**Hand-over note: 130 mm servo motor**

The customer makes small motors and drives, and wants a brushless AC servo motor with an encoder to sell beside its 220 V drive. The users are builders and repairers of small lathes, routers and packing machines, whose brackets and cables stay as they are. Volume is 20,000 a year.

**Ratings:** 1.0 kW, 4 N m continuous and 12 N m peak at 2500 r/min. The drive gives 4 A continuous and 12 A peak, and is set for eight poles. Its stored tuning expects a rotor inertia of 0.00085 kg m², within 15 %. Cogging is to stay under 0.05 N m. Feedback is 2500 lines with A, B, Z and U, V, W on 5 V.

**Fits:**
- 130 mm square flange; pilot 110 h7, 5 mm high
- four 9 mm holes on a 145 mm circle; some users put the M8 bolts in from the motor's side, with 16 mm washers
- shaft 22 h6, ending 57 mm from the mounting face; key 6 x 6 x 40, 24.5 mm over shaft and key; M6 thread, 22 mm deep
- YD28 square-flange sockets, 4-pin for power and 15-pin for feedback, both plugged from above

**Room:** at most 185 mm behind the mounting face, 200 mm high with the sockets capped, and 7 kg.

**Shaft loads:** 490 N across at the key's middle with 150 N along it, either way, for 10,000 h at full speed.

**Surroundings:** coolant spray and chips, IP65, air up to 40 °C. Some motors sit on thick machine plates, others on plain brackets. The axes are balanced, so the shaft may turn freely without power. Shaft and sockets must arrive clean and unmarked. Users want to change the encoder without drawing the rotor.

**The customer's shop:** nobody is free to lace windings or join coil ends by hand, and it cannot harden steel.

The designer's answer:

**What the ratings ask**

4 N m at 2500 r/min (262 rad/s) is 1.05 kW, so the shaft drives the load directly, without gears. The hard cases are 12 N m at 12 A with hot magnets, continuous load on a plain bracket at 40 °C, and 490 N across the shaft together with 150 N along it.

**How large a stator fits between the bolts**

The bolt holes lie 51.3 mm from the middle each way. The housing's corners are therefore notched at 42 mm, with a diagonal root that leaves a 16 mm washer 0.9 mm free. That root is 63.6 mm from the axis. A 120 mm stator leaves 3.7 mm of wall there; 125 mm would leave 1.2 mm. So the stator is 120 mm outside.

Behind the mounting face come flange 14, housing 89, rear shield 11 and encoder cover 52: 166 mm in all.

**Main choices**

| Choice | Taken | Set aside, and why |
|---|---|---|
| Winding | 12 slots, one coil on each tooth, needle wound | 36 slots with overlapping coils: the end turns cross and need forming and lacing. Separate wound teeth: more copper, but the bore is pieced together from twelve parts |
| Rotor | eight magnet arcs on the surface | buried magnets: iron bridges short part of the flux, and the hot peak has only 5 % to spare |
| Frame | ribbed extrusion between two cast shields | one cast can: 1° of draft over 89 mm leaves 1.6 mm a side to cut away, and casting alloy conducts heat less well |
| Fixed bearing | front | rear: with 60 K of warming the aluminium outgrows the shaft by 89.5 mm x 11e-6 x 60 = 0.06 mm, which would show at the output |
| Encoder | hollow-shaft unit with its own bearings | bare disc and reading head: their gap would follow the motor shaft's play |

**Torque through a 0.65 mm gap**

Each phase has four coils of 65 turns in series. They are laid out for 72 V between lines at 1000 r/min, or 180 V at full speed, which leaves 40 V under the supply. At 12 A the hot winding drops √3 x 12 x 2 ohms = 42 V, so the peak at full speed isn't shown until the voltage is worked out with hot magnets and inductance. Cold torque at 4 A is √3 x 180 x 4 / 262 = 4.8 N m. With the magnets at 100 °C I estimate 4.3 N m, and 12.6 N m at 12 A.

That voltage needs about 0.62 mWb a pole. A tooth carries 0.87 of it: 0.54 mWb / (11 x 35 mm) = 1.4 T, below the steel's knee.

The magnets thin from 3.95 mm in the middle to 2.3 mm at their edges, which brings cogging to an estimated 0.03 N m. They are bonded between lugs on the core. A 0.3 mm stainless sleeve keeps chips of a cracked magnet out of the gap.

Inertia is 0.00047 for the core, 0.0002 for the magnets and 0.00016 for the rest: about 0.0008 kg m².

**A winding that needs no hand joints**

The coils leave a 2.6 mm lane down each slot for the needle. The winder wraps every wire end on one of 24 terminal pins. A four-layer ring board drops over the pins, puts the coils in series and makes the star point. Before the board goes on, a folded film fills the lane and parts the phases.

Copper loss at 4 A is 3 x 4² x 1.38 ohms = 66 W cold. The winding is estimated at 111 °C on a thick plate and 137 °C on a plain bracket. Insulation is therefore class F, 155 °C, all but the ring board: common FR4 is rated 130 °C, and must give way to a 155 °C laminate.

**Holding and centring the stator**

The stator is shrunk in by 0.15 mm. Aluminium outgrows steel by 120 x 11e-6 = 0.0013 mm/K, so the grip lasts to about 130 °C at the housing, but only to 103 °C at the least H7/u6 fit, 0.109 mm. A 4 mm dowel stops the stator turning beyond that, but doesn't centre it; the housing's temperature must be worked out.

Shrinking distorts the tube's ends. Both 121 H6 registers are therefore finished with the stator in, true to its bore. The spigots have at most 0.05 mm of play in them.

**Shaft loads on two bearings**

The bearings are 89.5 mm apart and the load hangs 47 mm in front. The front 6205 takes 490 x 136.5 / 89.5 = 747 N and the rear 6204 takes 257 N. A wave washer behind the 6204 preloads both with 180 N at its 2 mm gap. Bearings 0.12 mm narrow and 0.06 mm of warming widen that by 0.3 mm and leave 180 x 1.0 / 1.3 = 138 N, under the 150 N thrust: it needs a stronger washer or shims.

With an outward pull the 6205 sees 330 N along the axis. Its equivalent load is 0.56 x 747 + 1.8 x 330 = 1010 N against a 14 kN rating: over 17,000 h.

Shaft bending peaks at 15 MPa, from 490 N x 47 mm = 23 N m on the front bearing's 25 mm seat. Tripled for the circlip groove's notch, that is 45 MPa; C45 endures some 250 MPa. At 12 N m the output key bears 1090 N on 2.5 x 34 mm, or 13 MPa.

**Wires out, water kept out**

Three 1 mm² leads run from the power socket to a keyed plug. It enters a 21 x 10 mm window in the housing and mates with a header on the ring board. The slack lies coiled in the pedestal, clear of the rotor. Earth has its own screw on the housing. The encoder's screened lead loops behind it to the feedback socket on the cover.

O-rings of 1.5 mm cord lie in 1.2 mm grooves, and a 1.5 mm gasket in a 1.2 mm gap: 20 % squeeze, with metal touching beside them. A greased lip seal runs on the shaft at 3.3 m/s.

**Pieces and how they are made**

| Piece | Material | Process, and what it asks |
|---|---|---|
| Flange, rear shield, cover, pedestal | aluminium A380 | die casting; draft, even walls, 0.5 mm stock on cut faces; painted |
| Housing | aluminium 6063-T6 | extruded, sawn, bored; one section throughout |
| Shaft; lock collar | steel C45 | turned and ground; reliefs at ground shoulders |
| Stator and rotor sheets | M400-50A | progressive dies; pegs lock the sheets |
| End insulators | PPS-GF40 | moulded; one shape for both ends |
| Liners, separators, wedges | PET film, aramid faced | die-cut; liners and separators folded |
| Ring board | FR4 | etched, routed |
| Balance rings | aluminium 5052-H32 | stamped; drilled to balance |
| Magnet sleeve | stainless steel 304 | blanked, rolled, welded |
| Bearing retainer | steel DC01 | stamped, zinc plated |
| Cover gasket | rubber NBR | die-cut |
| Shaft sleeve, dust caps | TPE | moulded |
| Rating label | PET | die-cut |

At 20,000 motors a year, 1.4 million sheets of each kind justify progressive dies. Bearings, seals, magnets, sockets, encoder, keys and screws are bought.

**Building and servicing**

1. Wind the stator, fit the board, impregnate, and shrink it into the housing at 150 °C. Finish the registers.
2. Build and balance the rotor. Press it through the front bearing and fit the circlip.
3. Guide the rotor into the stator, since the magnets pull sideways, and close the rear.
4. Fit the power plug, earth, pedestal and socket.
5. Fit the encoder and trim its zero by up to 10° each way. Close the cover and press in the shaft seal.

To change an encoder, take off the cover, pull its plug, take out two foot screws and loosen two hub screws. Trim the new one's zero with direct current from U to V.

**Check against the brief**

| Target | Verdict |
|---|---|
| 1.0 kW, 4 N m, 2500 r/min at 4 A | to be tested; 4.3 N m expected hot |
| 12 N m at 12 A | not shown at 2500 r/min; 12.6 N m expected hot, a thin margin, to be tested |
| Eight poles; encoder signals | met: 8 magnets; 2500 lines, A, B, Z, U, V, W, 5 V |
| Inertia 0.00085 ± 15 % | met, about 0.0008 kg m² |
| Cogging under 0.05 N m | to be tested; 0.03 expected |
| Flange, pilot, bolts, shaft, sockets | met: 130 mm; 110 h7 x 5; 9 mm on 145; 22 h6 to 57, 24.5 over key, M6 x 22; YD28, 4 and 15 pins |
| 185 mm behind the face | met, 166 mm |
| 200 mm high, capped | met, 65 + 64.5 + 26.5 + 22.5 = 178.5 mm |
| 7 kg | met on paper, 6.2 kg; to be weighed |
| Shaft loads for 10,000 h | bearing fatigue met, over 17,000 h; preload missed with narrow bearings; grease life when hot to be tested |
| IP65 | to be tested |
| 40 °C air, both mountings | to be tested; about 18 K spare on a plain bracket, but none for FR4 |
| Clean, unmarked delivery | met: sleeve and caps cover the 22 mm shaft and the sockets; an open sleeve would leave the M6 thread bare, so its end is closed, 1.4 mm thick, over the shaft's tip |
| Encoder change with rotor in place | met |
| No lacing or hand-joined coils; no hardening | met, if a machine solders the 24 pins |
| 20,000 a year | processes suit it; not costed |

**Trade-offs, two still open**

- The seal runs on soft C45, so grit will groove it sooner than a hardened land. Open: it needs a bought hard wear sleeve.
- Both bearings sit in bare aluminium. A clamp plate holds the front outer ring, and an O-ring keeps the sliding rear one from creeping.
- The winding has no temperature sensor, so protection rests on the drive's overload trip. Open: the buyer must say whether that suits a plain bracket; if not, a sensor must be added.

design.py (build123d, millimetres) builds the pieces and their assembly, and ends with product, the parts list, where each made piece names the folder of its shop programs. Its other words: bodies: what moves as one, the first standing still; joins: how the copies of a body hold; joints: a tree, each at 0 in the pose drawn; loose: taken away before the rest moves; flexible: thin and springy; cables: drawn only; order: each copy with the way it comes from, and how far; show: about six seconds of the product at work; stands: false if it is held, hung or bolted down; mounted: what a wall, door or bench holds; in_place: wound, tied or threaded where it sits; carries: the load of its use; yearly: how many are made in a year; spec: the ratings, loads, sizes and flows of such a product; drives: what moves each axis; tolerances: datums, sizes and fits that matter, by piece. Part 1 of 2:

FILE: design.py
"""130 mm flange AC servo motor: 1.0 kW, 4 N m, 2500 r/min, 220 V, 2500-line encoder.

The shaft points along +x, and the mounting face is x = 0. Pieces on the shaft's axis are built about Z, with +Z toward
the shaft's tip and +Y upward.
"""

import functools
import math

from build123d import *


# Mounting face and shaft end of the 130ST frame
FLANGE, FLANGE_T, FLANGE_R = 130, 14, 7
PILOT_D, PILOT_H = 109.98, 5  # 110 h7
BOLT_PCD, BOLT_HOLE = 145, 9  # for four M8 bolts
SHAFT_D, SHAFT_OUT = 22, 57  # 22 h6
KEY, KEY_SEAT, KEY_BACK = (6, 6, 40), 3.5, 2.5  # DIN 6885 A, 24.5 over shaft and key
KEY_FIT, KEY_END_PLAY = 0.03, 0.2  # seats P9
TIP_THREAD, TIP_DEPTH = 6, 22
BODY_L = 166
AXIS_Z = FLANGE / 2

# Castings and mouldings
STOCK = 0.5  # on cast faces that are machined
DRAFT_OUT, DRAFT_IN, DRAFT_DEEP, DRAFT_PLASTIC = 1.5, 2.5, 1, 0.6
CAST_R, ROOT_R = 1.5, 0.6
EDGE_BREAK = 0.3  # on the flange's cut edges, which the fitter's hand meets
TAP_DRILL = {3: 2.5, 4: 3.3, 5: 4.2, 6: 5}
CLEARANCE = {3: 3.4, 4: 4.5, 5: 5.5}
PITCH = {3: 0.5, 4: 0.7, 5: 0.8, 6: 1}
DRILL_POINT = 140

# Seals: each is squeezed by a fifth, with metal on metal beside it
ORING, SOCKET_ORING, FOOT_ORING = (118, 1.5), (29, 1.5), (33, 1.5)
ORING_GROOVE_D, ORING_GROOVE_W, ORING_LAND, FACE_GROOVE_DEPTH = 118.6, 2, 1.3, 1.2
GASKET_T, GASKET_GAP, GASKET_PLAY = 1.5, 1.2, 0.2
GASKET_SEAT_W, GASKET_SEAT_D = 41, 77
FOOT_LIP_D, FOOT_LIP_H, FOOT_ISLAND_D = 33.4, 1, 30.2  # the pedestal's lip keeps its O-ring, and is its pilot in the housing's groove
PEDESTAL_TAPPED, PEDESTAL_DRILLED = 6.4, 7.2  # blind; the screws enter 5 at most, and the tap's lead is 1.25
SOCKET_TAPPED, SOCKET_DRILLED = 5.8, 6.6  # blind; the screws enter 4.3 at most

# Housing
HOUSING_L, HOUSING_HALF = 89, 64.5
NOTCH, NOTCH_ROOT = 42, 48  # the corners are open for the mounting bolts and their 16 mm washers
FLUTES, FLUTE_START, FLUTE_PITCH, FLUTE_W, FLUTE_DEPTH = 4, 50.6, 3.5, 1.8, 0.9  # in the notches' faces
BAND, GROOVE_W, GROOVE_PITCH = 6, 3, 4.6
GROOVE_DEPTHS = (1.5, 1.8, 2.5, 3.5, 5, 7, 9, 9)  # their floors follow the bore
PORT_GROOVE_DEPTH, PORT_GROOVES = 2.5, 2  # shallow over a screw
TOP_FLAT_GROOVES = 4  # left out each way under pedestal and label
EXTRUDED_BORE, REGISTER_D, REGISTER_L = 116, 121, 5.8  # the shrink fit warps the ends, so the registers, H6, are sized last, with the stator in
SHRINK_FIT = 0.15  # H7/u6; it grips until the housing is at 130 C
DOWEL, DOWEL_FIT, DOWEL_SUNK = (4, 8), 0.02, 0.3  # under the label; it clocks the stator, and stops on the floor of its way
PORT = (57, 35)  # the shield screws stand in a pinwheel
PORT_THREAD, PORT_DRILLED = 16, 19
WINDOW, EARTH_OFF = (21, 10), 10  # the power plug's way, and the earth screw's place from the pedestal's middle

# Both shields
SPIGOT_D, SPIGOT_L, SPIGOT_BORE = 120.99, 5.5, 114  # 121 h6: it centres its bearing on the stator's bore
SPIGOT_LIMITS = [-0.015, 0.01]  # h6, about the size as drawn
CBORE_D, CBORE_DEPTH = 9.5, 5.5
RIBS, RIB_T = 8, 3
# Pockets in the joint faces keep the walls even outside the spigot, and leave each mounting bolt a seat 19 across
SIDE_POCKET = [(59.2, 17.5, 1.1), (62, 17.5, 1.1), (62, 28, 1.1), (55.3, 28, 1.1)]
SHIELD_POCKET = [(17.5, 59.2, 1.1), (28, 55.3), (39.5, 48, 1.1), (39.5, 62, 1.1), (17.5, 62, 1.1)]
FLANGE_POCKETS = [[(17.5, 59.2, 1.1), (28, 55.3), (41.5, 46.5, 1.1), (41.5, 55.5), (48, 62, 1.1), (17.5, 62, 1.1)],
                  [(54.3, 62, 1.1), (62, 54.3, 1.1), (62, 62, 2.5)], [(55.2, 41.8, 1.1), (62, 41.8, 1.1), (62, 48.6, 1.1)],
                  [(45.6, 41.8, 1.1), (50, 36.3, 1.1), (53.3, 41.8, 1.1)]]

# Front flange, inside the pilot
FRONT_BEARING = (25, 52, 15, 33.6)  # 6205: bore, outside, width, inner ring
FRONT_BEARING_X = -5
BALL_D, BALL_PLAY = 7.9, 0.03  # of both bearings
SEAL, SEAL_X, SEAL_FIT, SEAL_LIP_FIT = (25, 40, 7), 4.5, 0.2, 0.8  # packed with grease between its lips
SEAL_BOSS_D, SEAL_STOP_D, SHOULDER_D = 48, 37, 45
RECESS_D, DISC_D, RECESS_Z, DISC_Z = 98, 70, -1, 1
FRONT_HUB_D, FRONT_RIB_Z = 60, -12
RETAINER_D, RETAINER_BORE, RETAINER_T, RETAINER_PCD = 74, 45, 2, 63
RETAINER_NIP = 0.15  # the bearing may be 0.12 narrow
RETAINER_THREAD, RETAINER_DRILLED = 8, 10
BOSS_D = 9

# Rear shield
SHIELD_T, SHIELD_WALL = 11, 4
REAR_BEARING = (20, 47, 14, 28.6)  # 6204
REAR_BORE_PLAY, REAR_FLOOR_Z, REAR_HUB_D, REAR_HUB_Z = 0.02, -8, 55, 9.5
CREEP_ORING, CREEP_GROOVE_D = (47, 1.5), 49.4  # keeps the sliding outer ring centred, and from creeping round
WAVE_GAP, WAVE_T, WAVE_D, WAVE_BORE, WAVES = 2, 0.5, 46.5, 39, 4
WAVE_DRAWN = 2.6  # it is 3.3 high when free, and is drawn 0.3 into each seat
PLATEAU_D, PLATEAU_H, SHAFT_HOLE_D = 69.6, 3, 14  # pilot of the cover
COVER_THREAD, COVER_DRILLED, COVER_BOSS_Z = 9, 11, 2.5

# Encoder cover
BARREL_D, COVER_BORE, COVER_END_T, COVER_EDGE_R = 76, 70, 3, 2.5
COVER_BASE_T, COVER_HALF, COVER_SCREW, EAR = 9, 42, (36.5, 24), 5.5
BOSS_W, BOSS_L, BOSS_TOP, BOSS_WALL, BOSS_ROOF = 40.6, 41, 57.5, 2.6, 8
FIN_L, FIN_SPAN, FIN_GAPS, FIN_GAP_W = 40, (-15.3, 27.3), (-11, 11, 17, 23), 3.4
SCALLOP_D = 9.4

# Pedestal, receptacles (YD28, square flange) and caps
PEDESTAL_X, PEDESTAL_W, PEDESTAL_H, PEDESTAL_R = -80, 40.4, 26.5, 2.5
PEDESTAL_BORE, PEDESTAL_LIP, PEDESTAL_HOLE = 30.5, 3, 3.5
SOCKET_FLANGE, SOCKET_T, SOCKET_HOLES, SOCKET_CUTOUT = 38, 3.5, 30, 25.4
SOCKET_NECK, SOCKET_NECK_H, SOCKET_THREAD, SOCKET_H = 29, 7.5, 32, 21
SOCKET_TAIL, SOCKET_TAIL_L, SOCKET_MOUTH, SOCKET_FACE = 25, 6, 26, 9
POWER_PIN_D, SIGNAL_PIN_D, PIN_TOP, CUP_L = 2.5, 1.5, 18, 4
POWER_PIN_OFF, SIGNAL_RINGS = 4.5, ((9, 10), (4, 5))
CAP_D, CAP_H, CAP_RIM, CAP_TOP, CAP_GRIP = 35.5, 15, 39, 1.5, 0.4
WASHER_T = 0.5

# Stator: 12 slots
STATOR_D, STATOR_BORE, SLOTS = 120, 76, 12
SHEET_T, SHEETS, STACK_X = 0.5, 70, -28  # both cores are stacked to length in the die: 35 within half a sheet
LOCK_D, LOCK_H, LOCK_FIT, STATOR_LOCK_PCD = 1.6, 0.3, 0.02, 116.2  # half-sheared pegs lock each sheet to the next
TOOTH_W, SLOT_MOUTH, SLOT_FRONT, SLOT_BACK = 11, 3, 40.2, 52
STACKING_PCD, STACKING_SLOT = 110, (3.8, 3.2)  # radial slots centre and clock an insulator by its three pegs, however far it has shrunk
WELD_NOTCH_D, WELD_NOTCH_DEPTH = 6, 1
DOWEL_WAY_W, DOWEL_WAY_MOUTH, DOWEL_WAY_FLARE = 4.02, 5.6, 1.2

# Winding and its class F insulation
FORMER_D, FORMER_BORE, FORMER_T, FORMER_PLAY, FORMER_PEG = 114, 76.8, 1.5, 0.05, (3.1, 4)
FORMER_WALL, FORMER_WALL_H, GUARD_D, GUARD_H, CROWN_H = (106, 110.4), 8, 80, 9, 4.2
FILM_T, FILM_R, FILM_PLAY = 0.25, 0.5, 0.05  # slot liners and phase separators
LINER_OUT, SEPARATOR_OUT = 3, 9  # how far they stand out of each end of the stack; 2.5 is the least creepage
LANE = 2.6  # between the two coils of a slot: first for the winding needle, then for the separator
WEDGE_T, WEDGE_W = 0.5, 8.8
WIRE_D = 0.71  # 65 turns a coil, four in series a phase: between lines 2.76 ohms, and 72 V at 1000 r/min; hot, 4.3 N m at 4 A and 12.6 at 12 A
COIL_SPAN, COIL_BUILD, COIL_R = (41, 50.2, 51.5), (3.7, 6.2, 1.4), 1.2  # the enamelled wire fills 63 % of this
TERMINAL, TERMINAL_FIT, TERMINAL_SUNK, TERMINAL_AT, TERMINAL_POST_D, TERMINAL_POST_H = (1.2, 10.5), 0.05, 4, (53.9, 4), 3.8, 8.5
WRAP_TURNS, TERMINAL_HOLE = 3, 1.6
BOARD_D, BOARD_BORE, BOARD_T, BOARD_H = 114, 74, 1.6, 12.5
PILLAR_PCD, PILLAR_D, PILLAR_ANGLES = 108.6, 4, (15, 165, 255, 285)  # the board goes on one way only
BOARD_PEG_D, BOARD_PEG_L, BOARD_HOLE = 2.1, 4.5, 2.3  # the pegs enter the board before the terminal pins do
POWER_PLUG, HEADER_WALL, HEADER_SPAN, HEADER_DEPTH, HEADER_LIFT = (15.8, 6, 20), 1.1, (40.5, 56), 9, 1.8
HEADER_PITCH, HEADER_PIN_Y, HEADER_PIN_D, HEADER_PIN_OUT, HEADER_HOLE = 5.08, 43, 1.1, 6.5, 1.4
POWER_KEY_W, PLUG_CONTACT_D, PLUG_LIP = 4, 2.8, 1

# Rotor: 8 poles
POLES, CORE_D, MAGNET_D, MAGNET_L, GLUE = 8, 66, 74, 34, 0.05
MAGNET_ARC, MAGNET_CROWN_R = 37.5, 20  # thinning toward their edges, the magnets cog by under 1 % of the rated torque
LUG_H, LUG_PLAY = 1.2, 0.2
CORE_SEAT_D, CORE_PLAY = 28, 0.04
CORE_KEY, CORE_KEY_SEAT, CORE_KEYWAY = (8, 7, 32), 4, 17.3  # DIN 6885 A
ROTOR_LOCK_PCD, LOCK_HOLE_D = 54, 3.5  # the first sheet's pegs stand in holes of the balance ring
LIGHT_HOLE_D, LIGHT_HOLE_PCD = 5, 45  # they bring the rotor near 0.00085 kg m2
RING_D, RING_T = 73.8, 3
CAN_T, CAN_L = 0.3, 39
COLLAR_D, COLLAR_L, COLLAR_FIT = 36, 14, 0.05
LAND_D, LAND_X = 24.95, 7  # 25 h11 for the seal, plunge ground; the bearing slips over it
SHAFT_COLLAR_D, WAIST_D, STUB_D = 33, 26, 12
BEARING_FIT, SLIP_FIT = 0.01, 0.01  # k5 and h6
CLIP_T, CLIP_GROOVE_D, CLIP_GROOVE_W = 1.2, 23.9, 1.3  # DIN 471 25 x 1.2
RELIEF_W, RELIEF_DEPTH, CHAMFER = 2, 0.25, 0.5

# Encoder, 48 mm, with a hollow shaft in bearings of its own; a spring plate keeps its body from turning
ENCODER_D, ENCODER_FROM, ENCODER_FLOOR, ENCODER_BOARD_H, ENCODER_H = 48, 3.5, 13, 20, 24
PLATE_T, PLATE_W, PLATE_BORE, PLATE_FOOT, ENCODER_PCD, ZERO_SWING = 0.3, 18, 20, 8, 60, 10
STUD_D, STUD_HEAD, PLATE_STUD_PCD, BOARD_STUD_PCD = 1.6, (2.8, 1), 30, 44.8
ENCODER_BORE, HUB_D, HUB_COLLAR_D, HUB_FROM, HUB_TO, SET_SCREW_H = 8, 12, 15, 2, 27.5, 24
FLAT_R, FLAT_L = 3.5, 7.5  # two flats under the hub's screws, cut with the core's keyseat, clock the disc to the magnets
CODE_DISC_D, CODE_DISC_H = 38, 14.5
PLUG, PLUG_Y, PLUG_GRIP = (18, 5, 7), -13, 0.06

# Leads and earth lug
LEAD_D, JACKET_D, CORE_WIRE_D = 1.9, 4.2, 0.8
LOOP_RADII, LOOP_HEIGHTS = (8.6, 10.6, 12.6), (8.4, 10.6)  # the phase leads' slack lies coiled in the pedestal
LUG_T, LUG_REACH, LUG_BARREL, LUG_TURN = 0.8, 11, 3.6, 115

# Shaft sleeve and label
SLEEVE_WALL, SLEEVE_GRIP = 1.4, 0.7
LABEL_W, LABEL_T, LABEL_R, LABEL_SPAN, LABEL_RAMP = 34, 0.2, 5, (-59.5, -2), 5

# Places along the axis
HOUSING_X = -FLANGE_T
SHIELD_X = HOUSING_X - HOUSING_L
COVER_X = SHIELD_X - SHIELD_T
COVER_L = BODY_L + COVER_X
ENCODER_X = SHIELD_X - SHIELD_T - PLATEAU_H
RETAINER_X = FRONT_BEARING_X - FRONT_BEARING[2]
STACK_L = SHEETS * SHEET_T
STACK_MID, STACK_END = STACK_X - STACK_L / 2, STACK_X - STACK_L
BOARD_X = STACK_END - BOARD_H
POWER_PLUG_X = BOARD_X - BOARD_T - HEADER_LIFT - HEADER_WALL - POWER_PLUG[1] / 2
COLLAR_X = STACK_END - RING_T
REAR_BEARING_X = SHIELD_X + REAR_FLOOR_Z + WAVE_GAP
CREEP_GROOVE_Z = REAR_FLOOR_Z + WAVE_GAP + REAR_BEARING[2] / 2
KEY_X = SHAFT_OUT - KEY_BACK - KEY[2] / 2
SHAFT_END = ENCODER_X - HUB_TO
FEEDBACK_X = COVER_X - BOSS_L / 2
POWER_Z = HOUSING_HALF + PEDESTAL_H
FEEDBACK_Z = BOSS_TOP
POWER_PLUG_Z = HEADER_SPAN[1] - HEADER_DEPTH
LINER_L, SEPARATOR_L = STACK_L + 2 * LINER_OUT, STACK_L + 2 * SEPARATOR_OUT
WEDGE_U = SLOT_FRONT + FILM_PLAY + FILM_T

UP = (Align.CENTER, Align.CENTER, Align.MIN)
DOWN = (Align.CENTER, Align.CENTER, Align.MAX)


def tan(degrees):
    return math.tan(math.radians(degrees))


def turned(point, degrees):
    """The point turned about the origin; a corner radius after x and y is kept."""
    c, s = math.cos(math.radians(degrees)), math.sin(math.radians(degrees))
    return (point[0] * c - point[1] * s, point[0] * s + point[1] * c, *point[2:])


def around(point, count, start=0):
    return [turned(point, start + k * 360 / count) for k in range(count)]


PORTS = around(PORT, 4)
BOLTS = around((BOLT_PCD / 2, 0), 4, 45)
RETAINER_SCREWS = around((RETAINER_PCD / 2, 0), 4, 45)
COVER_SCREWS = around(COVER_SCREW, 4)
ENCODER_SCREWS = around((ENCODER_PCD / 2, 0), 2)
PLATE_STUDS, BOARD_STUDS = around((PLATE_STUD_PCD / 2, 0), 4, 45), around((BOARD_STUD_PCD / 2, 0), 2)
SOCKET_SCREWS = around((SOCKET_HOLES / 2, SOCKET_HOLES / 2), 4)
STACKING_ANGLES = (180, 270, 0)  # the dowel's way stands for the fourth
STACKING_PINS = [turned((STACKING_PCD / 2, 0), angle) for angle in STACKING_ANGLES]
WELD_NOTCHES = around(((STATOR_D + WELD_NOTCH_D) / 2 - WELD_NOTCH_DEPTH, 0), 4, 45)
BOARD_PEGS = [turned((PILLAR_PCD / 2, 0), angle) for angle in PILLAR_ANGLES]
STATOR_LOCKS, ROTOR_LOCKS = around((STATOR_LOCK_PCD / 2, 0), 4, 30), around((ROTOR_LOCK_PCD / 2, 0), 4)
LIGHT_HOLES = around((LIGHT_HOLE_PCD / 2, 0), POLES, 180 / POLES)
POWER_PINS = around((POWER_PIN_OFF, -POWER_PIN_OFF), 4)  # 1 earth, 2 U, 3 V, 4 W
SIGNAL_PINS = [pin for radius, count in SIGNAL_RINGS for pin in around((radius, 0), count)]
TOOTH_ANGLES = [k * 360 / SLOTS for k in range(SLOTS)]
SLOT_ANGLES = [angle + 180 / SLOTS for angle in TOOTH_ANGLES]
MAGNET_ANGLES = [(k + 0.5) * 360 / POLES for k in range(POLES)]
COIL_ENDS = [(TERMINAL_AT[0], side * TERMINAL_AT[1]) for side in (-1, 1)]  # start, finish
TERMINALS = [turned(end, angle) for angle in TOOTH_ANGLES for end in COIL_ENDS]
PLUG_WAYS = [(k * HEADER_PITCH, 0) for k in (1, 0, -1)]  # U, V, W
HEADER_PINS = [(x, HEADER_PIN_Y) for x, y in PLUG_WAYS]
SET_SCREW_ANGLES = (0, 90)


def outline(points, plane=Plane.XY):
    """A polygon as a sketch; a third number rounds that corner."""
    with BuildSketch() as shape:
        corners = [p[:2] for p in points]
        clockwise = sum((b[0] - a[0]) * (b[1] + a[1]) for a, b in zip(corners, corners[1:] + corners[:1])) > 0
        Polygon(*(corners[::-1] if clockwise else corners), align=None)
        for radius in sorted({p[2] for p in points if len(p) > 2 and p[2]}):
            spots = [p[:2] for p in points if len(p) > 2 and p[2] == radius]
            fillet([v for v in shape.vertices() if any(math.dist((v.X, v.Y), s) < 1e-5 for s in spots)], radius)
    return plane * shape.sketch


def section(points):
    """Half a round piece's section, as (radius, z) corners."""
    return outline(points, Plane.XZ)


def rectangle(x0, x1, y0, y1, radius=0):
    return [(x0, y0, radius), (x1, y0, radius), (x1, y1, radius), (x0, y1, radius)]


def drafted(d, z0, z1, draft):
    """A cone that is d across at z0 and narrows toward z1."""
    with BuildPart() as cone:
        revolve(section([(0, z0), (d / 2, z0), (d / 2 - abs(z1 - z0) * tan(draft), z1), (0, z1)]), Axis.Z)
    return cone.part


def pocket(points, z0, z1, draft=DRAFT_IN):
    """A prism that has this outline at z0 and narrows toward z1."""
    with BuildPart() as prism:
        extrude(outline(points), -abs(z1 - z0), taper=draft)
        if z1 > z0:
            mirror(about=Plane.XY, mode=Mode.REPLACE)
    return Pos(0, 0, z0) * prism.part


def tapped(size, thread, drilled):
    """The room of a tapped hole that enters at z = 0 toward -Z."""
    core = TAP_DRILL[size] / 2
    with BuildPart() as room:
        revolve(section([(0, 0), (size / 2, 0), (size / 2, -thread), (core, -thread), (core, -drilled),
                         (0, -drilled - core / tan(DRILL_POINT / 2))]), Axis.Z)
    return room.part


def face_groove(bore, outside):
    """The room of an O-ring's groove that enters a face at z = 0 toward -Z."""
    with BuildPart() as room:
        revolve(section(rectangle(bore / 2, outside / 2, -FACE_GROOVE_DEPTH, 0)), Axis.Z)
    return room.part


def socket_groove():
    """Under a receptacle; the O-ring hugs its inner wall."""
    return SOCKET_ORING[0], SOCKET_ORING[0] + 2 * ORING_GROOVE_W


def foot_groove():
    """In the housing's top, for the pedestal's lip and the O-ring round it."""
    return FOOT_ISLAND_D, FOOT_LIP_D + 2 * ORING_GROOVE_W


def strip(path, radius, thickness):
    """The section of a folded film, from its middle line and its inside bend radius."""
    with BuildSketch() as film:
        with BuildLine():
            FilletPolyline(*path, radius=radius + thickness / 2)
        trace(line_width=thickness)
    return film.sketch


def shield_outline(radius=1):
    return [turned(p, quarter) for quarter in (0, 90, 180, 270) for p in
            [(HOUSING_HALF, NOTCH, radius), (NOTCH_ROOT, NOTCH, radius), (NOTCH, NOTCH_ROOT, radius), (NOTCH, HOUSING_HALF, radius)]]


def housing_quarter(flat=0):
    """One ribbed face, across X, with half a fluted corner notch at each end; flat: the grooves left out each way."""
    grooves = []
    for k, depth in list(enumerate(GROOVE_DEPTHS))[flat:]:
        start = BAND / 2 + k * GROOVE_PITCH
        over_port = k >= len(GROOVE_DEPTHS) - PORT_GROOVES
        grooves += [(start, PORT_GROOVE_DEPTH if over_port else depth), (-start - GROOVE_W, depth)]
    face = []
    for start, depth in sorted(grooves):
        face += [(HOUSING_HALF, start, 0.5), (HOUSING_HALF - depth, start, 0.8),
                 (HOUSING_HALF - depth, start + GROOVE_W, 0.8), (HOUSING_HALF, start + GROOVE_W, 0.5)]
    corner, root = shield_outline()[:2]
    notch, floor, diagonal = [corner], NOTCH - FLUTE_DEPTH, (NOTCH + NOTCH_ROOT) / 2
    for k in reversed(range(FLUTES)):
        start = FLUTE_START + k * FLUTE_PITCH
        notch += [(start + FLUTE_W, NOTCH, 0.4), (start + FLUTE_W, floor, 0.4), (start, floor, 0.4), (start, NOTCH, 0.4)]
    notch += [root, (diagonal, diagonal, 0)]
    return outline([(0, 0), *[(x, -y, radius) for x, y, radius in notch[::-1]], *face, *notch])


def housing_outline():
    """The extruded section's outside: four ribbed faces and four corner notches."""
    side, top = housing_quarter(), housing_quarter(TOP_FLAT_GROOVES)
    with BuildSketch() as outside:
        for quarter, face in enumerate((side, top, side, side)):
            add(face, rotation=90 * quarter)
    return outside.sketch


def spigot_profile(face, way):
    """The turned outside of a shield's spigot, from its joint face to its tip, with the O-ring's groove."""
    r, floor = SPIGOT_D / 2, ORING_GROOVE_D / 2
    steps = [(r, 0), (r, ORING_LAND), (floor, ORING_LAND), (floor, ORING_LAND + ORING_GROOVE_W), (r, ORING_LAND + ORING_GROOVE_W),
             (r, SPIGOT_L - 1), (r - 0.4, SPIGOT_L)]
    return [(radius, face + way * z) for radius, z in steps]


def level_edges(edges, z):
    return [edge for edge in edges if all(abs((edge @ t).Z - z) < 1e-4 for t in (0, 0.5, 1))]


def cored(points, mouth, floor):
    """The room of a cast pocket, with its floor rounded into its walls."""
    with BuildPart() as room:
        add(pocket(points, mouth, floor))
        fillet(level_edges(room.edges(), floor), ROOT_R)
    return room.part


def hub_room(hub_d, floor, mouth, rib_top, screws, boss_top):
    """The room between a shield's hub and its spigot, less eight ribs, of which four run through the screws' bosses."""
    lean = abs(mouth - floor) * tan(DRAFT_IN)
    with BuildPart() as room:
        revolve(section([(hub_d / 2, mouth), (hub_d / 2 + lean, floor), (SPIGOT_BORE / 2 - lean, floor), (SPIGOT_BORE / 2, mouth)]), Axis.Z)
        with PolarLocations(0, RIBS, math.degrees(math.atan2(screws[0][1], screws[0][0]))):
            add(pocket(rectangle(hub_d / 2 - 2, SPIGOT_BORE / 2 + 2, -RIB_T / 2, RIB_T / 2), floor, rib_top), mode=Mode.SUBTRACT)
        with Locations(*screws):
            add(drafted(BOSS_D, floor, boss_top, DRAFT_OUT), mode=Mode.SUBTRACT)
        fillet(level_edges(room.edges(), floor), 2 * ROOT_R)
    return room.part


@functools.cache
def flange_casting():
    back, hub_end = -FLANGE_T - STOCK, RETAINER_X - STOCK
    web, pilot_top = FRONT_BEARING_X, PILOT_H + STOCK
    with BuildPart() as casting:
        with BuildSketch(Plane.XY.offset(back)):
            RectangleRounded(FLANGE, FLANGE, FLANGE_R)
        extrude(amount=FLANGE_T + 2 * STOCK, taper=DRAFT_OUT)
        fillet(casting.edges().group_by(Axis.Z)[-1], CAST_R + STOCK)
        add(drafted(PILOT_D + 3 * STOCK, STOCK, pilot_top, DRAFT_IN))
        add(drafted(SPIGOT_D + 3 * STOCK, back, back - SPIGOT_L, DRAFT_IN))
        # The recess inside the pilot, with the seal's boss and four ribs
        revolve(section([(0, pilot_top), (0, SEAL_X + STOCK), (SEAL_BOSS_D / 2, SEAL_X + STOCK), (SEAL_BOSS_D / 2 + 0.3, DISC_Z, 1),
                         (DISC_D / 2, DISC_Z, 0.8), (DISC_D / 2 + 0.2, RECESS_Z, 0.8), (RECESS_D / 2 - 0.4, RECESS_Z, CAST_R),
                         (RECESS_D / 2, pilot_top)]), Axis.Z, mode=Mode.SUBTRACT)
        with BuildSketch(Plane.XY.offset(RECESS_Z)):
            with PolarLocations((DISC_D + RECESS_D) / 4, 4, 45):
                Rectangle((RECESS_D - DISC_D) / 2 + 4, RIB_T + 1)
        extrude(amount=DISC_Z - RECESS_Z, taper=2 * DRAFT_IN)
        # The room round the bearing hub, with ribs and screw bosses
        add(drafted(RETAINER_D, back, hub_end, 0))
        add(hub_room(FRONT_HUB_D, web, hub_end, FRONT_RIB_Z, RETAINER_SCREWS, hub_end), mode=Mode.SUBTRACT)
        with PolarLocations(0, 4):
            add([cored(points, back, web) for points in (*FLANGE_POCKETS, SIDE_POCKET)], mode=Mode.SUBTRACT)
        # Cored holes
        add(drafted(FRONT_BEARING[1] - STOCK, hub_end, web - STOCK, DRAFT_IN), mode=Mode.SUBTRACT)
        add(drafted(SEAL[1] - STOCK, SEAL_X + STOCK, SEAL_X - SEAL[2] + STOCK, DRAFT_IN), mode=Mode.SUBTRACT)
        add(drafted(SEAL_STOP_D - STOCK, SEAL_X - SEAL[2] + STOCK, web - STOCK, 2 * DRAFT_IN), mode=Mode.SUBTRACT)
        with Locations(*BOLTS):
            add(drafted(BOLT_HOLE - STOCK, STOCK, back, DRAFT_IN), mode=Mode.SUBTRACT)
        with Locations(*PORTS):
            add(drafted(CBORE_D - 2 * STOCK, STOCK, STOCK - CBORE_DEPTH, 2 * DRAFT_IN), mode=Mode.SUBTRACT)
            add(drafted(CLEARANCE[5] - STOCK, STOCK - CBORE_DEPTH, back, DRAFT_IN), mode=Mode.SUBTRACT)
    return casting.part


def flange_bore():
    """From the seal's mouth through to the bearing's."""
    seal, seat, stop = SEAL[1] / 2, FRONT_BEARING[1] / 2, SEAL_X - SEAL[2]
    mouth = RETAINER_X + RETAINER_NIP
    return [(seal + 0.3, SEAL_X), (seal, SEAL_X - 0.8), (seal, stop), (SEAL_STOP_D / 2, stop), (SEAL_STOP_D / 2, FRONT_BEARING_X + 0.5),
            (SHOULDER_D / 2, FRONT_BEARING_X + 0.5), (SHOULDER_D / 2, FRONT_BEARING_X), (seat, FRONT_BEARING_X), (seat, mouth + 0.8), (seat + 0.3, mouth)]


def recess_rims():
    """The broken edges on both sides of the recess inside the pilot: down from the pilot's face, and up onto the seal's boss."""
    rim, boss = RECESS_D / 2, SEAL_BOSS_D / 2
    return [(rim + EDGE_BREAK, PILOT_H), (rim - EDGE_BREAK, PILOT_H - 2 * EDGE_BREAK), (boss + EDGE_BREAK, SEAL_X - 2 * EDGE_BREAK), (boss - EDGE_BREAK, SEAL_X)]


def make_front_flange():
    """Origin: the middle of the mounting face."""
    mouth, tip = RETAINER_X + RETAINER_NIP, -FLANGE_T - SPIGOT_L
    with BuildPart() as flange:
        add(flange_casting())
        # All that the lathe leaves: mounting face, pilot, seal seat, bearing seat, spigot and joint face
        revolve(section([(FLANGE, 0), (PILOT_D / 2, 0), (PILOT_D / 2, PILOT_H - CHAMFER), (PILOT_D / 2 - CHAMFER, PILOT_H),
                         *recess_rims(), *flange_bore(), (SPIGOT_BORE / 2 - 5, mouth), (SPIGOT_BORE / 2 - 5, tip),
                         *spigot_profile(-FLANGE_T, -1)[::-1], (FLANGE, -FLANGE_T)]), Axis.Z, mode=Mode.INTERSECT)
        with Locations(*BOLTS):
            Hole(BOLT_HOLE / 2)
        with Locations(*PORTS):
            CounterBoreHole(CLEARANCE[5] / 2, CBORE_D / 2, CBORE_DEPTH)
        # Broken edges: the mouths of mounting holes and counterbores, and the back's outline
        circles = flange.edges().filter_by(GeomType.CIRCLE)
        mouths = [edge for z in (0, -FLANGE_T) for edge in level_edges(circles, z) if round(2 * edge.radius, 2) in (BOLT_HOLE, CBORE_D)]
        back = flange.faces().filter_by(Plane.XY).filter_by_position(Axis.Z, -FLANGE_T - STOCK, -FLANGE_T + STOCK).sort_by(SortBy.AREA)[-1]
        chamfer(mouths + back.outer_wire().edges(), EDGE_BREAK)
        with Locations(*[Location((x, y, mouth), (180, 0, 0)) for x, y in RETAINER_SCREWS]):
            add(tapped(4, RETAINER_THREAD, RETAINER_DRILLED), mode=Mode.SUBTRACT)
    return flange.part


def housing_bore():
    """From the front face to the rear: register, stator seat with its shoulder, raw bore, register."""
    register, seat, shoulder = REGISTER_D / 2, (STATOR_D - SHRINK_FIT) / 2, STACK_END - HOUSING_X
    return [(register + CHAMFER, 0), (register, -1.2), (register, -REGISTER_L), (seat, -REGISTER_L - 1.5), (seat, shoulder), (EXTRUDED_BORE / 2, shoulder),
            (EXTRUDED_BORE / 2, REGISTER_L - HOUSING_L), (register, REGISTER_L - HOUSING_L), (register, 1.2 - HOUSING_L), (register + CHAMFER, -HOUSING_L)]


def make_housing():
    """Origin: the middle of the front face."""
    top = Plane((0, HOUSING_HALF, PEDESTAL_X - HOUSING_X), x_dir=(0, 0, 1), z_dir=(0, 1, 0))
    with BuildPart() as housing:
        extrude(housing_outline(), -HOUSING_L)
        revolve(section([(0, 0), *housing_bore(), (0, -HOUSING_L)]), Axis.Z, mode=Mode.SUBTRACT)
        with Locations(*PORTS, *[Location((x, y, -HOUSING_L), (180, 0, 0)) for x, y in PORTS]):
            add(tapped(5, PORT_THREAD, PORT_DRILLED), mode=Mode.SUBTRACT)
        # Under the pedestal its groove and four screws, the plug's way and the earth screw; under the label the dowel
        with Locations(top):
            add(face_groove(*foot_groove()), mode=Mode.SUBTRACT)
            with Locations(*SOCKET_SCREWS):
                add(tapped(3, PEDESTAL_TAPPED, PEDESTAL_DRILLED), mode=Mode.SUBTRACT)
        with BuildSketch(top):
            with Locations((STACK_MID - PEDESTAL_X, 0)):
                Circle((DOWEL[0] - DOWEL_FIT) / 2)
            with Locations((POWER_PLUG_X - PEDESTAL_X, 0)):
                SlotOverall(*WINDOW, rotation=90)
            with Locations((EARTH_OFF, 0)):
                Circle(4 / 2)
        extrude(amount=-12, mode=Mode.SUBTRACT)
    return housing.part


@functools.cache
def shield_casting():
    back, floor = -SHIELD_T - STOCK, SHIELD_WALL - SHIELD_T
    plateau, hub_end = back - PLATEAU_H, REAR_HUB_Z + STOCK
    with BuildPart() as casting:
        extrude(outline(shield_outline(CAST_R), Plane.XY.offset(STOCK)), back - STOCK, taper=DRAFT_OUT)
        fillet(casting.edges().group_by(Axis.Z)[0], 1)
        add(drafted(SPIGOT_D + 3 * STOCK, STOCK, STOCK + SPIGOT_L, DRAFT_IN))
        add(drafted(PLATEAU_D + 3 * STOCK, back, plateau, 2 * DRAFT_IN))
        # The room round the bearing hub, with ribs and bosses for the cover's screws
        add(drafted(REAR_HUB_D + 4, STOCK, hub_end, 0))
        with Locations(*COVER_SCREWS):
            add(drafted(BOSS_D + 2, STOCK, COVER_BOSS_Z, 0))
        add(hub_room(REAR_HUB_D, floor, hub_end, 0, COVER_SCREWS, COVER_BOSS_Z), mode=Mode.SUBTRACT)
        with PolarLocations(0, 4):
            add([cored(SHIELD_POCKET, STOCK, floor), cored(SIDE_POCKET, STOCK, floor)], mode=Mode.SUBTRACT)
        # Cored holes
        add(drafted(REAR_BEARING[1] - STOCK, hub_end, REAR_FLOOR_Z + STOCK, DRAFT_IN), mode=Mode.SUBTRACT)
        add(drafted(SHAFT_HOLE_D - STOCK, REAR_FLOOR_Z + STOCK, plateau, DRAFT_IN), mode=Mode.SUBTRACT)
        with Locations(*PORTS):
            add(drafted(CBORE_D - 2 * STOCK, back, back + CBORE_DEPTH, 2 * DRAFT_IN), mode=Mode.SUBTRACT)
    return casting.part


def shield_bore():
    """From the bearing's mouth to the shaft's hole."""
    seat = (REAR_BEARING[1] + REAR_BORE_PLAY) / 2
    return [(seat + 0.3, REAR_HUB_Z), (seat, REAR_HUB_Z - 0.8), (seat, REAR_FLOOR_Z), (SHAFT_HOLE_D / 2, REAR_FLOOR_Z), (SHAFT_HOLE_D / 2, -SHIELD_T - PLATEAU_H)]


def shield_back():
    """From the encoder's seat outward over the cover's pilot to the rear face."""
    pilot, plateau = PLATEAU_D / 2, -SHIELD_T - PLATEAU_H
    return [(pilot - CHAMFER, plateau), (pilot, plateau + CHAMFER), (pilot, -SHIELD_T)]


def creep_groove():
    """Its two walls, in the middle of the rear bearing's seat."""
    return CREEP_GROOVE_Z - ORING_GROOVE_W / 2, CREEP_GROOVE_Z + ORING_GROOVE_W / 2


def make_rear_shield():
    """Origin: the middle of the face that lies on the housing."""
    with BuildPart() as shield:
        add(shield_casting())
        # All that the lathe leaves
        revolve(section([(FLANGE, 0), *spigot_profile(0, 1), (SPIGOT_BORE / 2 - 5, SPIGOT_L), (SPIGOT_BORE / 2 - 5, REAR_HUB_Z),
                         *shield_bore(), *shield_back(), (FLANGE, -SHIELD_T)]), Axis.Z, mode=Mode.INTERSECT)
        revolve(section(rectangle(0, CREEP_GROOVE_D / 2, *creep_groove())), Axis.Z, mode=Mode.SUBTRACT)
        with Locations(*[Location((x, y, -SHIELD_T), (180, 0, 0)) for x, y in PORTS]):
            CounterBoreHole(CLEARANCE[5] / 2, CBORE_D / 2, CBORE_DEPTH)
        with Locations(*[Location((x, y, -SHIELD_T), (180, 0, 0)) for x, y in COVER_SCREWS]):
            add(tapped(4, COVER_THREAD, COVER_DRILLED), mode=Mode.SUBTRACT)
        with Locations(*ENCODER_SCREWS):
            Cylinder(3 / 2, SHIELD_T + PLATEAU_H, align=DOWN, mode=Mode.SUBTRACT)
    return shield.part


def cover_blocks():
    """The outlines that stand on the cover's seat: two finned blocks, four screw ears, and the bosses."""
    fins = [[turned(p, half) for p in rectangle(-COVER_HALF, -BOSS_W / 2 + 2, *FIN_SPAN, 0.9)] for half in (0, 180)]
    ear = [(BOSS_W / 2 - 2, 0), (COVER_HALF, 0), (COVER_HALF, COVER_SCREW[1] + EAR, EAR - 0.5), (BOSS_W / 2 - 2, COVER_SCREW[1] + EAR)]
    ears = [[turned(p, quarter) for p in ear] for quarter in (0, 90, 180, 270)]
    return fins, ears, rectangle(-BOSS_W / 2, BOSS_W / 2, -COVER_HALF, BOSS_TOP + 2 * STOCK, 1)


def cover_pocket():
    half = BOSS_W / 2 - BOSS_WALL
    return rectangle(-half, half, BOSS_WALL - COVER_HALF, BOSS_TOP - BOSS_ROOF, CAST_R)


@functools.cache
def cover_casting():
    seat, (fins, ears, bosses) = Plane.XY.offset(STOCK), cover_blocks()
    with BuildPart() as casting:
        for block in fins:
            extrude(outline(block, seat), -FIN_L - STOCK, taper=DRAFT_DEEP)
        for half in (0, 180):
            for y in FIN_GAPS:
                gap = [turned(p, half) for p in rectangle(-COVER_HALF - 2, 0, y - FIN_GAP_W / 2, y + FIN_GAP_W / 2)]
                extrude(outline(gap, Plane.XY.offset(-COVER_BASE_T)), -FIN_L, taper=-DRAFT_DEEP, mode=Mode.SUBTRACT)
        extrude(outline(bosses, seat), -BOSS_L - STOCK, taper=DRAFT_DEEP)
        with Locations(*COVER_SCREWS[1::2]):  # room for the driver beside the bosses
            add(drafted(SCALLOP_D, -COVER_BASE_T, -COVER_L, -DRAFT_DEEP), mode=Mode.SUBTRACT)
        for block in ears:
            extrude(outline(block, seat), -COVER_BASE_T - STOCK, taper=DRAFT_DEEP)
        revolve(section([(0, STOCK), (BARREL_D / 2, STOCK), (BARREL_D / 2 - COVER_L * tan(DRAFT_DEEP), -COVER_L, COVER_EDGE_R), (0, -COVER_L)]), Axis.Z)
        fillet([edge for edge in casting.edges() if abs(edge.bounding_box().size.Z - FIN_L + COVER_BASE_T) < 0.2
                and math.hypot(edge.center().X, edge.center().Y) < BARREL_D / 2], ROOT_R)  # the fins' roots
        # Hollow, with the bosses cored out
        revolve(section([(0, STOCK), (COVER_BORE / 2 + 0.05, STOCK), (COVER_BORE / 2 - COVER_L * tan(DRAFT_OUT), COVER_END_T - COVER_L, CAST_R),
                         (0, COVER_END_T - COVER_L)]), Axis.Z, mode=Mode.SUBTRACT)
        extrude(outline(cover_pocket(), seat), BOSS_WALL - BOSS_L - STOCK, taper=DRAFT_DEEP, mode=Mode.SUBTRACT)
        with Locations(cover_top()):
            add(drafted(SOCKET_CUTOUT + 1, 2, -BOSS_ROOF - 3, DRAFT_IN), mode=Mode.SUBTRACT)
    return casting.part


def cover_top():
    return Plane((0, BOSS_TOP, -BOSS_L / 2), x_dir=(0, 0, 1), z_dir=(0, 1, 0))


def gasket_seat(play=0):
    """The cover's seat is sunk for the gasket, all but the pads that its screws draw onto the shield."""
    half = GASKET_SEAT_W / 2 - play
    with BuildSketch() as seat:
        Circle(GASKET_SEAT_D / 2 - play)
        add([outline(rectangle(-half, half, -COVER_HALF, BOSS_TOP)), outline(rectangle(-COVER_HALF, COVER_HALF, -half, half))])
    return seat.sketch


def make_encoder_cover():
    """Origin: on the axis, level with the pads that lie on the shield."""
    with BuildPart() as cover:
        add(cover_casting())
        split(bisect_by=Plane.XY, keep=Keep.BOTTOM)
        split(bisect_by=cover_top(), keep=Keep.BOTTOM)
        with Locations(*COVER_SCREWS):
            Cylinder(CLEARANCE[4] / 2, COVER_BASE_T, align=DOWN, mode=Mode.SUBTRACT)
        extrude(gasket_seat(), -GASKET_GAP, mode=Mode.SUBTRACT)
        with Locations(cover_top()):
            add(face_groove(*socket_groove()), mode=Mode.SUBTRACT)
            with Locations(*SOCKET_SCREWS):
                add(tapped(3, SOCKET_TAPPED, SOCKET_DRILLED), mode=Mode.SUBTRACT)
    return cover.part


@functools.cache
def pedestal_casting():
    foot, top, roof = -FOOT_LIP_H - STOCK, PEDESTAL_H + STOCK, PEDESTAL_H - PEDESTAL_LIP
    with BuildPart() as casting:
        with BuildSketch(Plane.XY.offset(-STOCK)):
            RectangleRounded(PEDESTAL_W, PEDESTAL_W, PEDESTAL_R)
        extrude(amount=top + STOCK, taper=DRAFT_DEEP)
        add(drafted(FOOT_LIP_D + 2 * STOCK, -STOCK, foot, 2 * DRAFT_IN))
        revolve(section([(0, foot), (PEDESTAL_BORE / 2, foot), (PEDESTAL_BORE / 2 - roof * tan(2), roof, 1), (SOCKET_CUTOUT / 2 + 0.3, roof),
                         (SOCKET_CUTOUT / 2, top), (0, top)]), Axis.Z, mode=Mode.SUBTRACT)
        with Locations(*SOCKET_SCREWS):
            add(drafted(PEDESTAL_HOLE, -STOCK, top, -DRAFT_OUT), mode=Mode.SUBTRACT)
    return casting.part


def make_pedestal():
    """Origin: the middle of its underside."""
    with BuildPart() as pedestal:
        add(pedestal_casting())
        revolve(section([(0, -FOOT_LIP_H), (FOOT_LIP_D / 2, -FOOT_LIP_H), (FOOT_LIP_D / 2, 0), (PEDESTAL_W, 0), (PEDESTAL_W, PEDESTAL_H), (0, PEDESTAL_H)]),
                Axis.Z, mode=Mode.INTERSECT)
        with Locations((0, 0, PEDESTAL_H)):
            add(face_groove(*socket_groove()), mode=Mode.SUBTRACT)
    return pedestal.part


def shaft_steps():
    """Diameter, front end and rear end of each step, from the tip."""
    ends = [SHAFT_OUT, LAND_X, FRONT_BEARING_X, RETAINER_X, STACK_X + RING_T, COLLAR_X - COLLAR_L, REAR_BEARING_X + REAR_BEARING[2],
            REAR_BEARING_X, ENCODER_X - HUB_FROM, SHAFT_END]
    sizes = [SHAFT_D - SLIP_FIT, LAND_D, FRONT_BEARING[0] + BEARING_FIT, SHAFT_COLLAR_D, CORE_SEAT_D, WAIST_D, REAR_BEARING[0] + BEARING_FIT,
             STUB_D, ENCODER_BORE - SLIP_FIT]
    return list(zip(sizes, ends, ends[1:]))


def shaft_grooves():
    """Root diameter, front wall and rear wall: the circlip's groove, and the reliefs at the ground shoulders."""
    steps = shaft_steps()
    return [(CLIP_GROOVE_D, FRONT_BEARING_X + CLIP_GROOVE_W, FRONT_BEARING_X),
            *[(round(d - 2 * RELIEF_DEPTH, 1), rear + RELIEF_W, rear) for d, front, rear in (steps[0], steps[2])],
            *[(round(d - 2 * RELIEF_DEPTH, 1), front, front - RELIEF_W) for d, front, rear in (steps[4], steps[6], steps[8])]]


def shaft_profile():
    """From the tip to the rear end, with a lead-in on every step that something is pushed over."""
    points = []
    for k, (d, front, rear) in enumerate(shaft_steps()):
        r = d / 2
        points += [(r - CHAMFER, front), (r, front - 2 * CHAMFER)] if k < 2 else [(r, front)]
        points += [(r, rear + 2 * CHAMFER), (r - CHAMFER, rear)] if k > 3 else [(r, rear)]
    return points


def keyseats():
    """Each seat's sizes, its middle along the axis, and the height of its floor."""
    keys = [(KEY, KEY_X, SHAFT_D / 2 - KEY_SEAT), (CORE_KEY, STACK_MID, CORE_SEAT_D / 2 - CORE_KEY_SEAT)]
    return [((width - KEY_FIT, height, length + KEY_END_PLAY), middle, floor) for (width, height, length), middle, floor in keys]


def make_shaft():
    """Origin: on the axis, in the mounting face."""
    with BuildPart() as shaft:
        revolve(section([(0, SHAFT_OUT), *shaft_profile(), (0, SHAFT_END)]), Axis.Z)
        for d, front, rear in shaft_grooves():
            revolve(section(rectangle(d / 2, SHAFT_COLLAR_D, rear, front)), Axis.Z, mode=Mode.SUBTRACT)
        for (width, height, length), middle, floor in keyseats():
            with BuildSketch(Plane((0, floor, middle), x_dir=(0, 0, 1), z_dir=(0, 1, 0))):
                SlotOverall(length, width)
            extrude(amount=height, mode=Mode.SUBTRACT)
        # The hub screws' flats; the one at the side runs out in the cutter's radius
        run_out = SHAFT_END + FLAT_L
        extrude(outline(rectangle(-ENCODER_BORE, ENCODER_BORE, FLAT_R, ENCODER_BORE), Plane.XY.offset(SHAFT_END)), FLAT_L, mode=Mode.SUBTRACT)
        extrude(section([(FLAT_R, SHAFT_END), (ENCODER_BORE, SHAFT_END), (ENCODER_BORE, run_out), (FLAT_R, run_out, 2)]), ENCODER_BORE, both=True, mode=Mode.SUBTRACT)
        with Locations((0, 0, SHAFT_OUT)):
            add(tapped(TIP_THREAD, TIP_DEPTH, TIP_DEPTH + 3), mode=Mode.SUBTRACT)
        # 60 degree centres for turning and grinding
        add(drafted(TIP_THREAD + 2, SHAFT_OUT, SHAFT_OUT - 3, 30), mode=Mode.SUBTRACT)
        revolve(section([(0, SHAFT_END), (1.5, SHAFT_END), (0, SHAFT_END + 1.5 / tan(30))]), Axis.Z, mode=Mode.SUBTRACT)
    return shaft.part


def slot_half_width(u, inset=0):
    """Half the width of a slot, u from the axis along its middle line; the teeth have parallel sides."""
    return u * tan(180 / SLOTS) - (TOOTH_W / 2 + inset) / math.cos(math.pi / SLOTS)


def slot_outline():
    half = [(STATOR_BORE / 2 - 1.5, SLOT_MOUTH / 2), (SLOT_FRONT, SLOT_MOUTH / 2, 0.3), (SLOT_FRONT, slot_half_width(SLOT_FRONT), 0.5),
            (SLOT_BACK, slot_half_width(SLOT_BACK), 0.5)]
    return half + [(u, -v, *r) for u, v, *r in half[::-1]]


def dowel_way():
    """Its flared mouth leads the dowel in, which turns the stator true while the housing is still hot."""
    rim, floor = STATOR_D / 2, HOUSING_HALF - DOWEL_SUNK - DOWEL[1]
    half = [(DOWEL_WAY_W / 2, floor, 0.3), (DOWEL_WAY_W / 2, rim - DOWEL_WAY_FLARE, 0.5), (DOWEL_WAY_MOUTH / 2, rim, 0.3), (DOWEL_WAY_MOUTH / 2, rim + 0.7, 0.3)]
    return half + [(-x, y, radius) for x, y, radius in half[::-1]]


def make_stator_lamination():
    with BuildPart() as sheet:
        with BuildSketch():
            Circle(STATOR_D / 2)
            Circle(STATOR_BORE / 2, mode=Mode.SUBTRACT)
            with PolarLocations(0, SLOTS, SLOT_ANGLES[0]):
                add(outline(slot_outline()), mode=Mode.SUBTRACT)
            with Locations(*map(Location, STACKING_PINS, STACKING_ANGLES)):
                SlotOverall(*STACKING_SLOT, mode=Mode.SUBTRACT)
            with Locations(*WELD_NOTCHES):
                Circle(WELD_NOTCH_D / 2, mode=Mode.SUBTRACT)
            add(outline(dowel_way()), mode=Mode.SUBTRACT)
        extrude(amount=SHEET_T)
        with Locations(*STATOR_LOCKS):
            Cylinder((LOCK_D + LOCK_FIT) / 2, SHEET_T + LOCK_H, align=UP)
            Cylinder(LOCK_D / 2, LOCK_H, align=UP, mode=Mode.SUBTRACT)
    return sheet.part


def slot_room(inset):
    """A slot's four corners, so far inside the iron."""
    front, back = SLOT_FRONT + inset, SLOT_BACK - inset
    half = [(front, -slot_half_width(front, inset)), (back, -slot_half_width(back, inset))]
    return half + [(u, -v) for u, v in half[::-1]]

def make_end_insulator():
    """It carries the end turns and the terminal pins. Origin: the middle of the face that lies on the stack."""
    lean = tan(DRAFT_PLASTIC)
    inner, outer, crown_half = FORMER_WALL[0] / 2, FORMER_WALL[1] / 2, TOOTH_W / 2 - FORMER_PLAY
    window = [(*corner, 0.5) for corner in slot_room(-FORMER_PLAY)]
    mouth = rectangle(STATOR_BORE / 2 - 1, SLOT_FRONT + 2, -SLOT_MOUTH / 2, SLOT_MOUTH / 2)
    # The way through plate and guard for the liner, the coils and the winding needle
    with BuildPart() as opening:
        extrude(outline(window), FORMER_T)
        extrude(outline(mouth), FORMER_T)
        add(pocket(mouth, FORMER_T, GUARD_H + 1, -DRAFT_DEEP))
    # A rounded crown on a tooth, which carries the wire over the liners' ends; it is cored from below, round a rib
    with BuildPart() as crown:
        flank = [(crown_half - 0.05, FORMER_T), (crown_half - 0.1, CROWN_H, COIL_R)]
        extrude(outline(flank + [(-y, *rest) for y, *rest in flank[::-1]], Plane.YZ.offset(GUARD_D / 2 - 1)), inner - GUARD_D / 2 + 1.5)
    hollows = [pocket(rectangle(GUARD_D / 2, inner - 0.5, side * FORMER_T / 2, side * (crown_half - FORMER_T), 0.5), 0, CROWN_H - FORMER_T) for side in (-1, 1)]
    with BuildPart() as former:
        # The plate, with a guard inside the coils and a wall outside them
        revolve(section([(FORMER_BORE / 2, 0), (FORMER_D / 2, 0), (FORMER_D / 2 - 0.05, FORMER_T), (outer + FORMER_WALL_H * lean, FORMER_T, 0.5),
                         (outer, FORMER_WALL_H), (inner + FORMER_WALL_H * lean, FORMER_WALL_H), (inner, FORMER_T), (GUARD_D / 2, FORMER_T),
                         (GUARD_D / 2 - GUARD_H * lean, GUARD_H), (FORMER_BORE / 2 + GUARD_H * lean, GUARD_H)]), Axis.Z)
        with PolarLocations(0, SLOTS):
            add(crown.part)
            add(hollows, mode=Mode.SUBTRACT)
        with PolarLocations(0, SLOTS, SLOT_ANGLES[0]):
            add(opening.part, mode=Mode.SUBTRACT)
        with Locations(*TERMINALS):
            add(drafted(TERMINAL_POST_D, FORMER_T / 2, TERMINAL_POST_H, DRAFT_DEEP))
        with Locations(*[(x, y, TERMINAL_POST_H) for x, y in TERMINALS]):
            Cylinder((TERMINAL[0] - TERMINAL_FIT) / 2, TERMINAL_SUNK, align=DOWN, mode=Mode.SUBTRACT)
        with Locations(*BOARD_PEGS):
            add([drafted(PILLAR_D, FORMER_T / 2, BOARD_H, DRAFT_DEEP), drafted(BOARD_PEG_D, BOARD_H, BOARD_H + BOARD_PEG_L, 2 * DRAFT_IN)])
        with Locations(*STACKING_PINS):
            add(drafted(FORMER_PEG[0], 0, -FORMER_PEG[1], DRAFT_IN))
    return former.part


def liner_path():
    """The film's middle line, from one lip at the slot's mouth round to the other."""
    corners, lip = slot_room(FILM_PLAY + FILM_T / 2), SLOT_MOUTH / 2 + 2 * FILM_PLAY
    return [(corners[0][0], -lip), *corners, (corners[0][0], lip)]


def make_slot_liner():
    """One film through the whole stack, for the slot that lies along X."""
    with BuildPart() as liner:
        extrude(strip(liner_path(), FILM_R, FILM_T), LINER_L / 2, both=True)
    return liner.part


def separator_path():
    """The film's middle line: a U with its back on the slot's floor, and its legs on the two coils."""
    front, back, half = WEDGE_U + WEDGE_T + FILM_PLAY, SLOT_BACK - 2 * FILM_PLAY - 1.5 * FILM_T, (LANE - FILM_T) / 2
    return [(front, -half), (back, -half), (back, half), (front, half)]


def make_phase_separator():
    with BuildPart() as separator:
        extrude(strip(separator_path(), FILM_R, FILM_T), SEPARATOR_L / 2, both=True)
    return separator.part


def wedge_outline():
    return rectangle(-LINER_L / 2, LINER_L / 2, -WEDGE_W / 2, WEDGE_W / 2, 1)


def make_slot_wedge():
    with BuildPart() as wedge:
        extrude(outline(wedge_outline()), WEDGE_T)
    return wedge.part


def make_coil():
    """Round the tooth that lies along X, with each end of the wire wrapped on its terminal pin."""
    # The 65 turns and the wraps are drawn as their envelopes
    width, length, posts = TOOTH_W + 2 * (FILM_T + 2 * FILM_PLAY), STACK_L + 2 * CROWN_H, -STACK_L / 2 - TERMINAL_POST_H
    with BuildPart() as coil:
        for x, build in zip(COIL_SPAN, COIL_BUILD):
            with BuildSketch(Plane.YZ.offset(x)):
                RectangleRounded(width + 2 * build, length + 2 * build, COIL_R + build)
        loft(ruled=True)
        with BuildSketch(Plane.YZ):
            RectangleRounded(width, length, COIL_R)
        extrude(amount=STATOR_D, mode=Mode.SUBTRACT)
        with BuildSketch(Plane.YZ.offset(TERMINAL_AT[0])):
            with Locations(*[(y, posts - WIRE_D) for x, y in COIL_ENDS]):
                Circle(WIRE_D / 2)
        extrude(amount=COIL_SPAN[1] - TERMINAL_AT[0])
        with Locations(*[(x, y, posts) for x, y in COIL_ENDS]):
            Cylinder(TERMINAL[0] / 2 + WIRE_D, WRAP_TURNS * WIRE_D, align=DOWN)
            Hole(TERMINAL[0] / 2)
    return coil.part


def make_ring_board():
    """The bare board that puts four coils of each phase in series and joins the phases in star."""
    with BuildPart() as board:
        with BuildSketch():
            Circle(BOARD_D / 2)
            Circle(BOARD_BORE / 2, mode=Mode.SUBTRACT)
            for places, d in ((BOARD_PEGS, BOARD_HOLE), (TERMINALS, TERMINAL_HOLE), (HEADER_PINS, HEADER_HOLE)):
                with Locations(*places):
                    Circle(d / 2, mode=Mode.SUBTRACT)
        extrude(amount=BOARD_T)
    return board.part


def rotor_lugs():
    """The corners of the lug between two magnets, on the X axis."""
    half = 180 / POLES - MAGNET_ARC / 2 - LUG_PLAY
    return [turned((CORE_D / 2, 0), -half), turned((CORE_D / 2 + LUG_H, 0, 0.3), -half), turned((CORE_D / 2 + LUG_H, 0, 0.3), half), turned((CORE_D / 2, 0), half)]


def rotor_keyway():
    return rectangle(-CORE_KEY[0] / 2 - 0.02, CORE_KEY[0] / 2 + 0.02, CORE_SEAT_D / 4, CORE_KEYWAY, 0.3)


def make_rotor_lamination():
    with BuildPart() as sheet:
        with BuildSketch():
            Circle(CORE_D / 2)
            with PolarLocations(0, POLES):
                add(outline([(CORE_D / 4, 0), *rotor_lugs()]))
            Circle((CORE_SEAT_D + CORE_PLAY) / 2, mode=Mode.SUBTRACT)
            add(outline(rotor_keyway()), mode=Mode.SUBTRACT)
            with Locations(*LIGHT_HOLES):
                Circle(LIGHT_HOLE_D / 2, mode=Mode.SUBTRACT)
        extrude(amount=SHEET_T)
        with Locations(*ROTOR_LOCKS):
            Cylinder((LOCK_D + LOCK_FIT) / 2, SHEET_T + LOCK_H, align=UP)
            Cylinder(LOCK_D / 2, LOCK_H, align=UP, mode=Mode.SUBTRACT)
    return sheet.part


def make_magnet():
    """A crowned arc about Z, with its middle on the X axis. The eight are magnetised on the rotor, north and south in turn."""
    with BuildPart() as magnet:
        with BuildSketch():
            with Locations((MAGNET_D / 2 - MAGNET_CROWN_R, 0)):
                Circle(MAGNET_CROWN_R)
            add(outline([(0, 0), turned((MAGNET_D, 0), -MAGNET_ARC / 2), turned((MAGNET_D, 0), MAGNET_ARC / 2)]), mode=Mode.INTERSECT)
            Circle(CORE_D / 2 + GLUE, mode=Mode.SUBTRACT)
        extrude(amount=MAGNET_L / 2, both=True)
    return magnet.part


def ring(outside, bore, height):
    with BuildPart() as part:
        Cylinder(outside / 2, height, align=UP)
        Hole(bore / 2)
    return part.part


def make_magnet_sleeve():
    return ring(MAGNET_D + 2 * (GLUE + CAN_T), MAGNET_D + 2 * GLUE, CAN_L)


def make_balance_ring():
    with BuildPart() as disc:
        add(ring(RING_D, CORE_SEAT_D + 2 * CORE_PLAY, RING_T))
        with Locations(*ROTOR_LOCKS):
            Hole(LOCK_HOLE_D / 2)
    return disc.part


def make_lock_collar():
    with BuildPart() as collar:
        add(ring(COLLAR_D, CORE_SEAT_D - COLLAR_FIT, COLLAR_L))
        chamfer(collar.edges().filter_by(GeomType.CIRCLE), CHAMFER)
    return collar.part


def make_bearing_retainer():
    with BuildPart() as retainer:
        add(ring(RETAINER_D, RETAINER_BORE, RETAINER_T))
        with Locations(*RETAINER_SCREWS):
            Hole(CLEARANCE[4] / 2)
    return retainer.part


def cover_gasket_faces():
    """The gasket's outside, and its opening."""
    half = BOSS_W / 2 - BOSS_WALL - 1
    with BuildSketch() as opening:
        Circle(COVER_BORE / 2 + 0.1)
        add(outline(rectangle(-half, half, BOSS_WALL + 1 - COVER_HALF, BOSS_TOP - BOSS_ROOF, 2)))
    return gasket_seat(GASKET_PLAY), opening.sketch


def make_cover_gasket():
    outside, opening = cover_gasket_faces()
    with BuildPart() as gasket:
        with BuildSketch():
            add(outside)
            add(opening, mode=Mode.SUBTRACT)
        extrude(amount=GASKET_T)
    return gasket.part
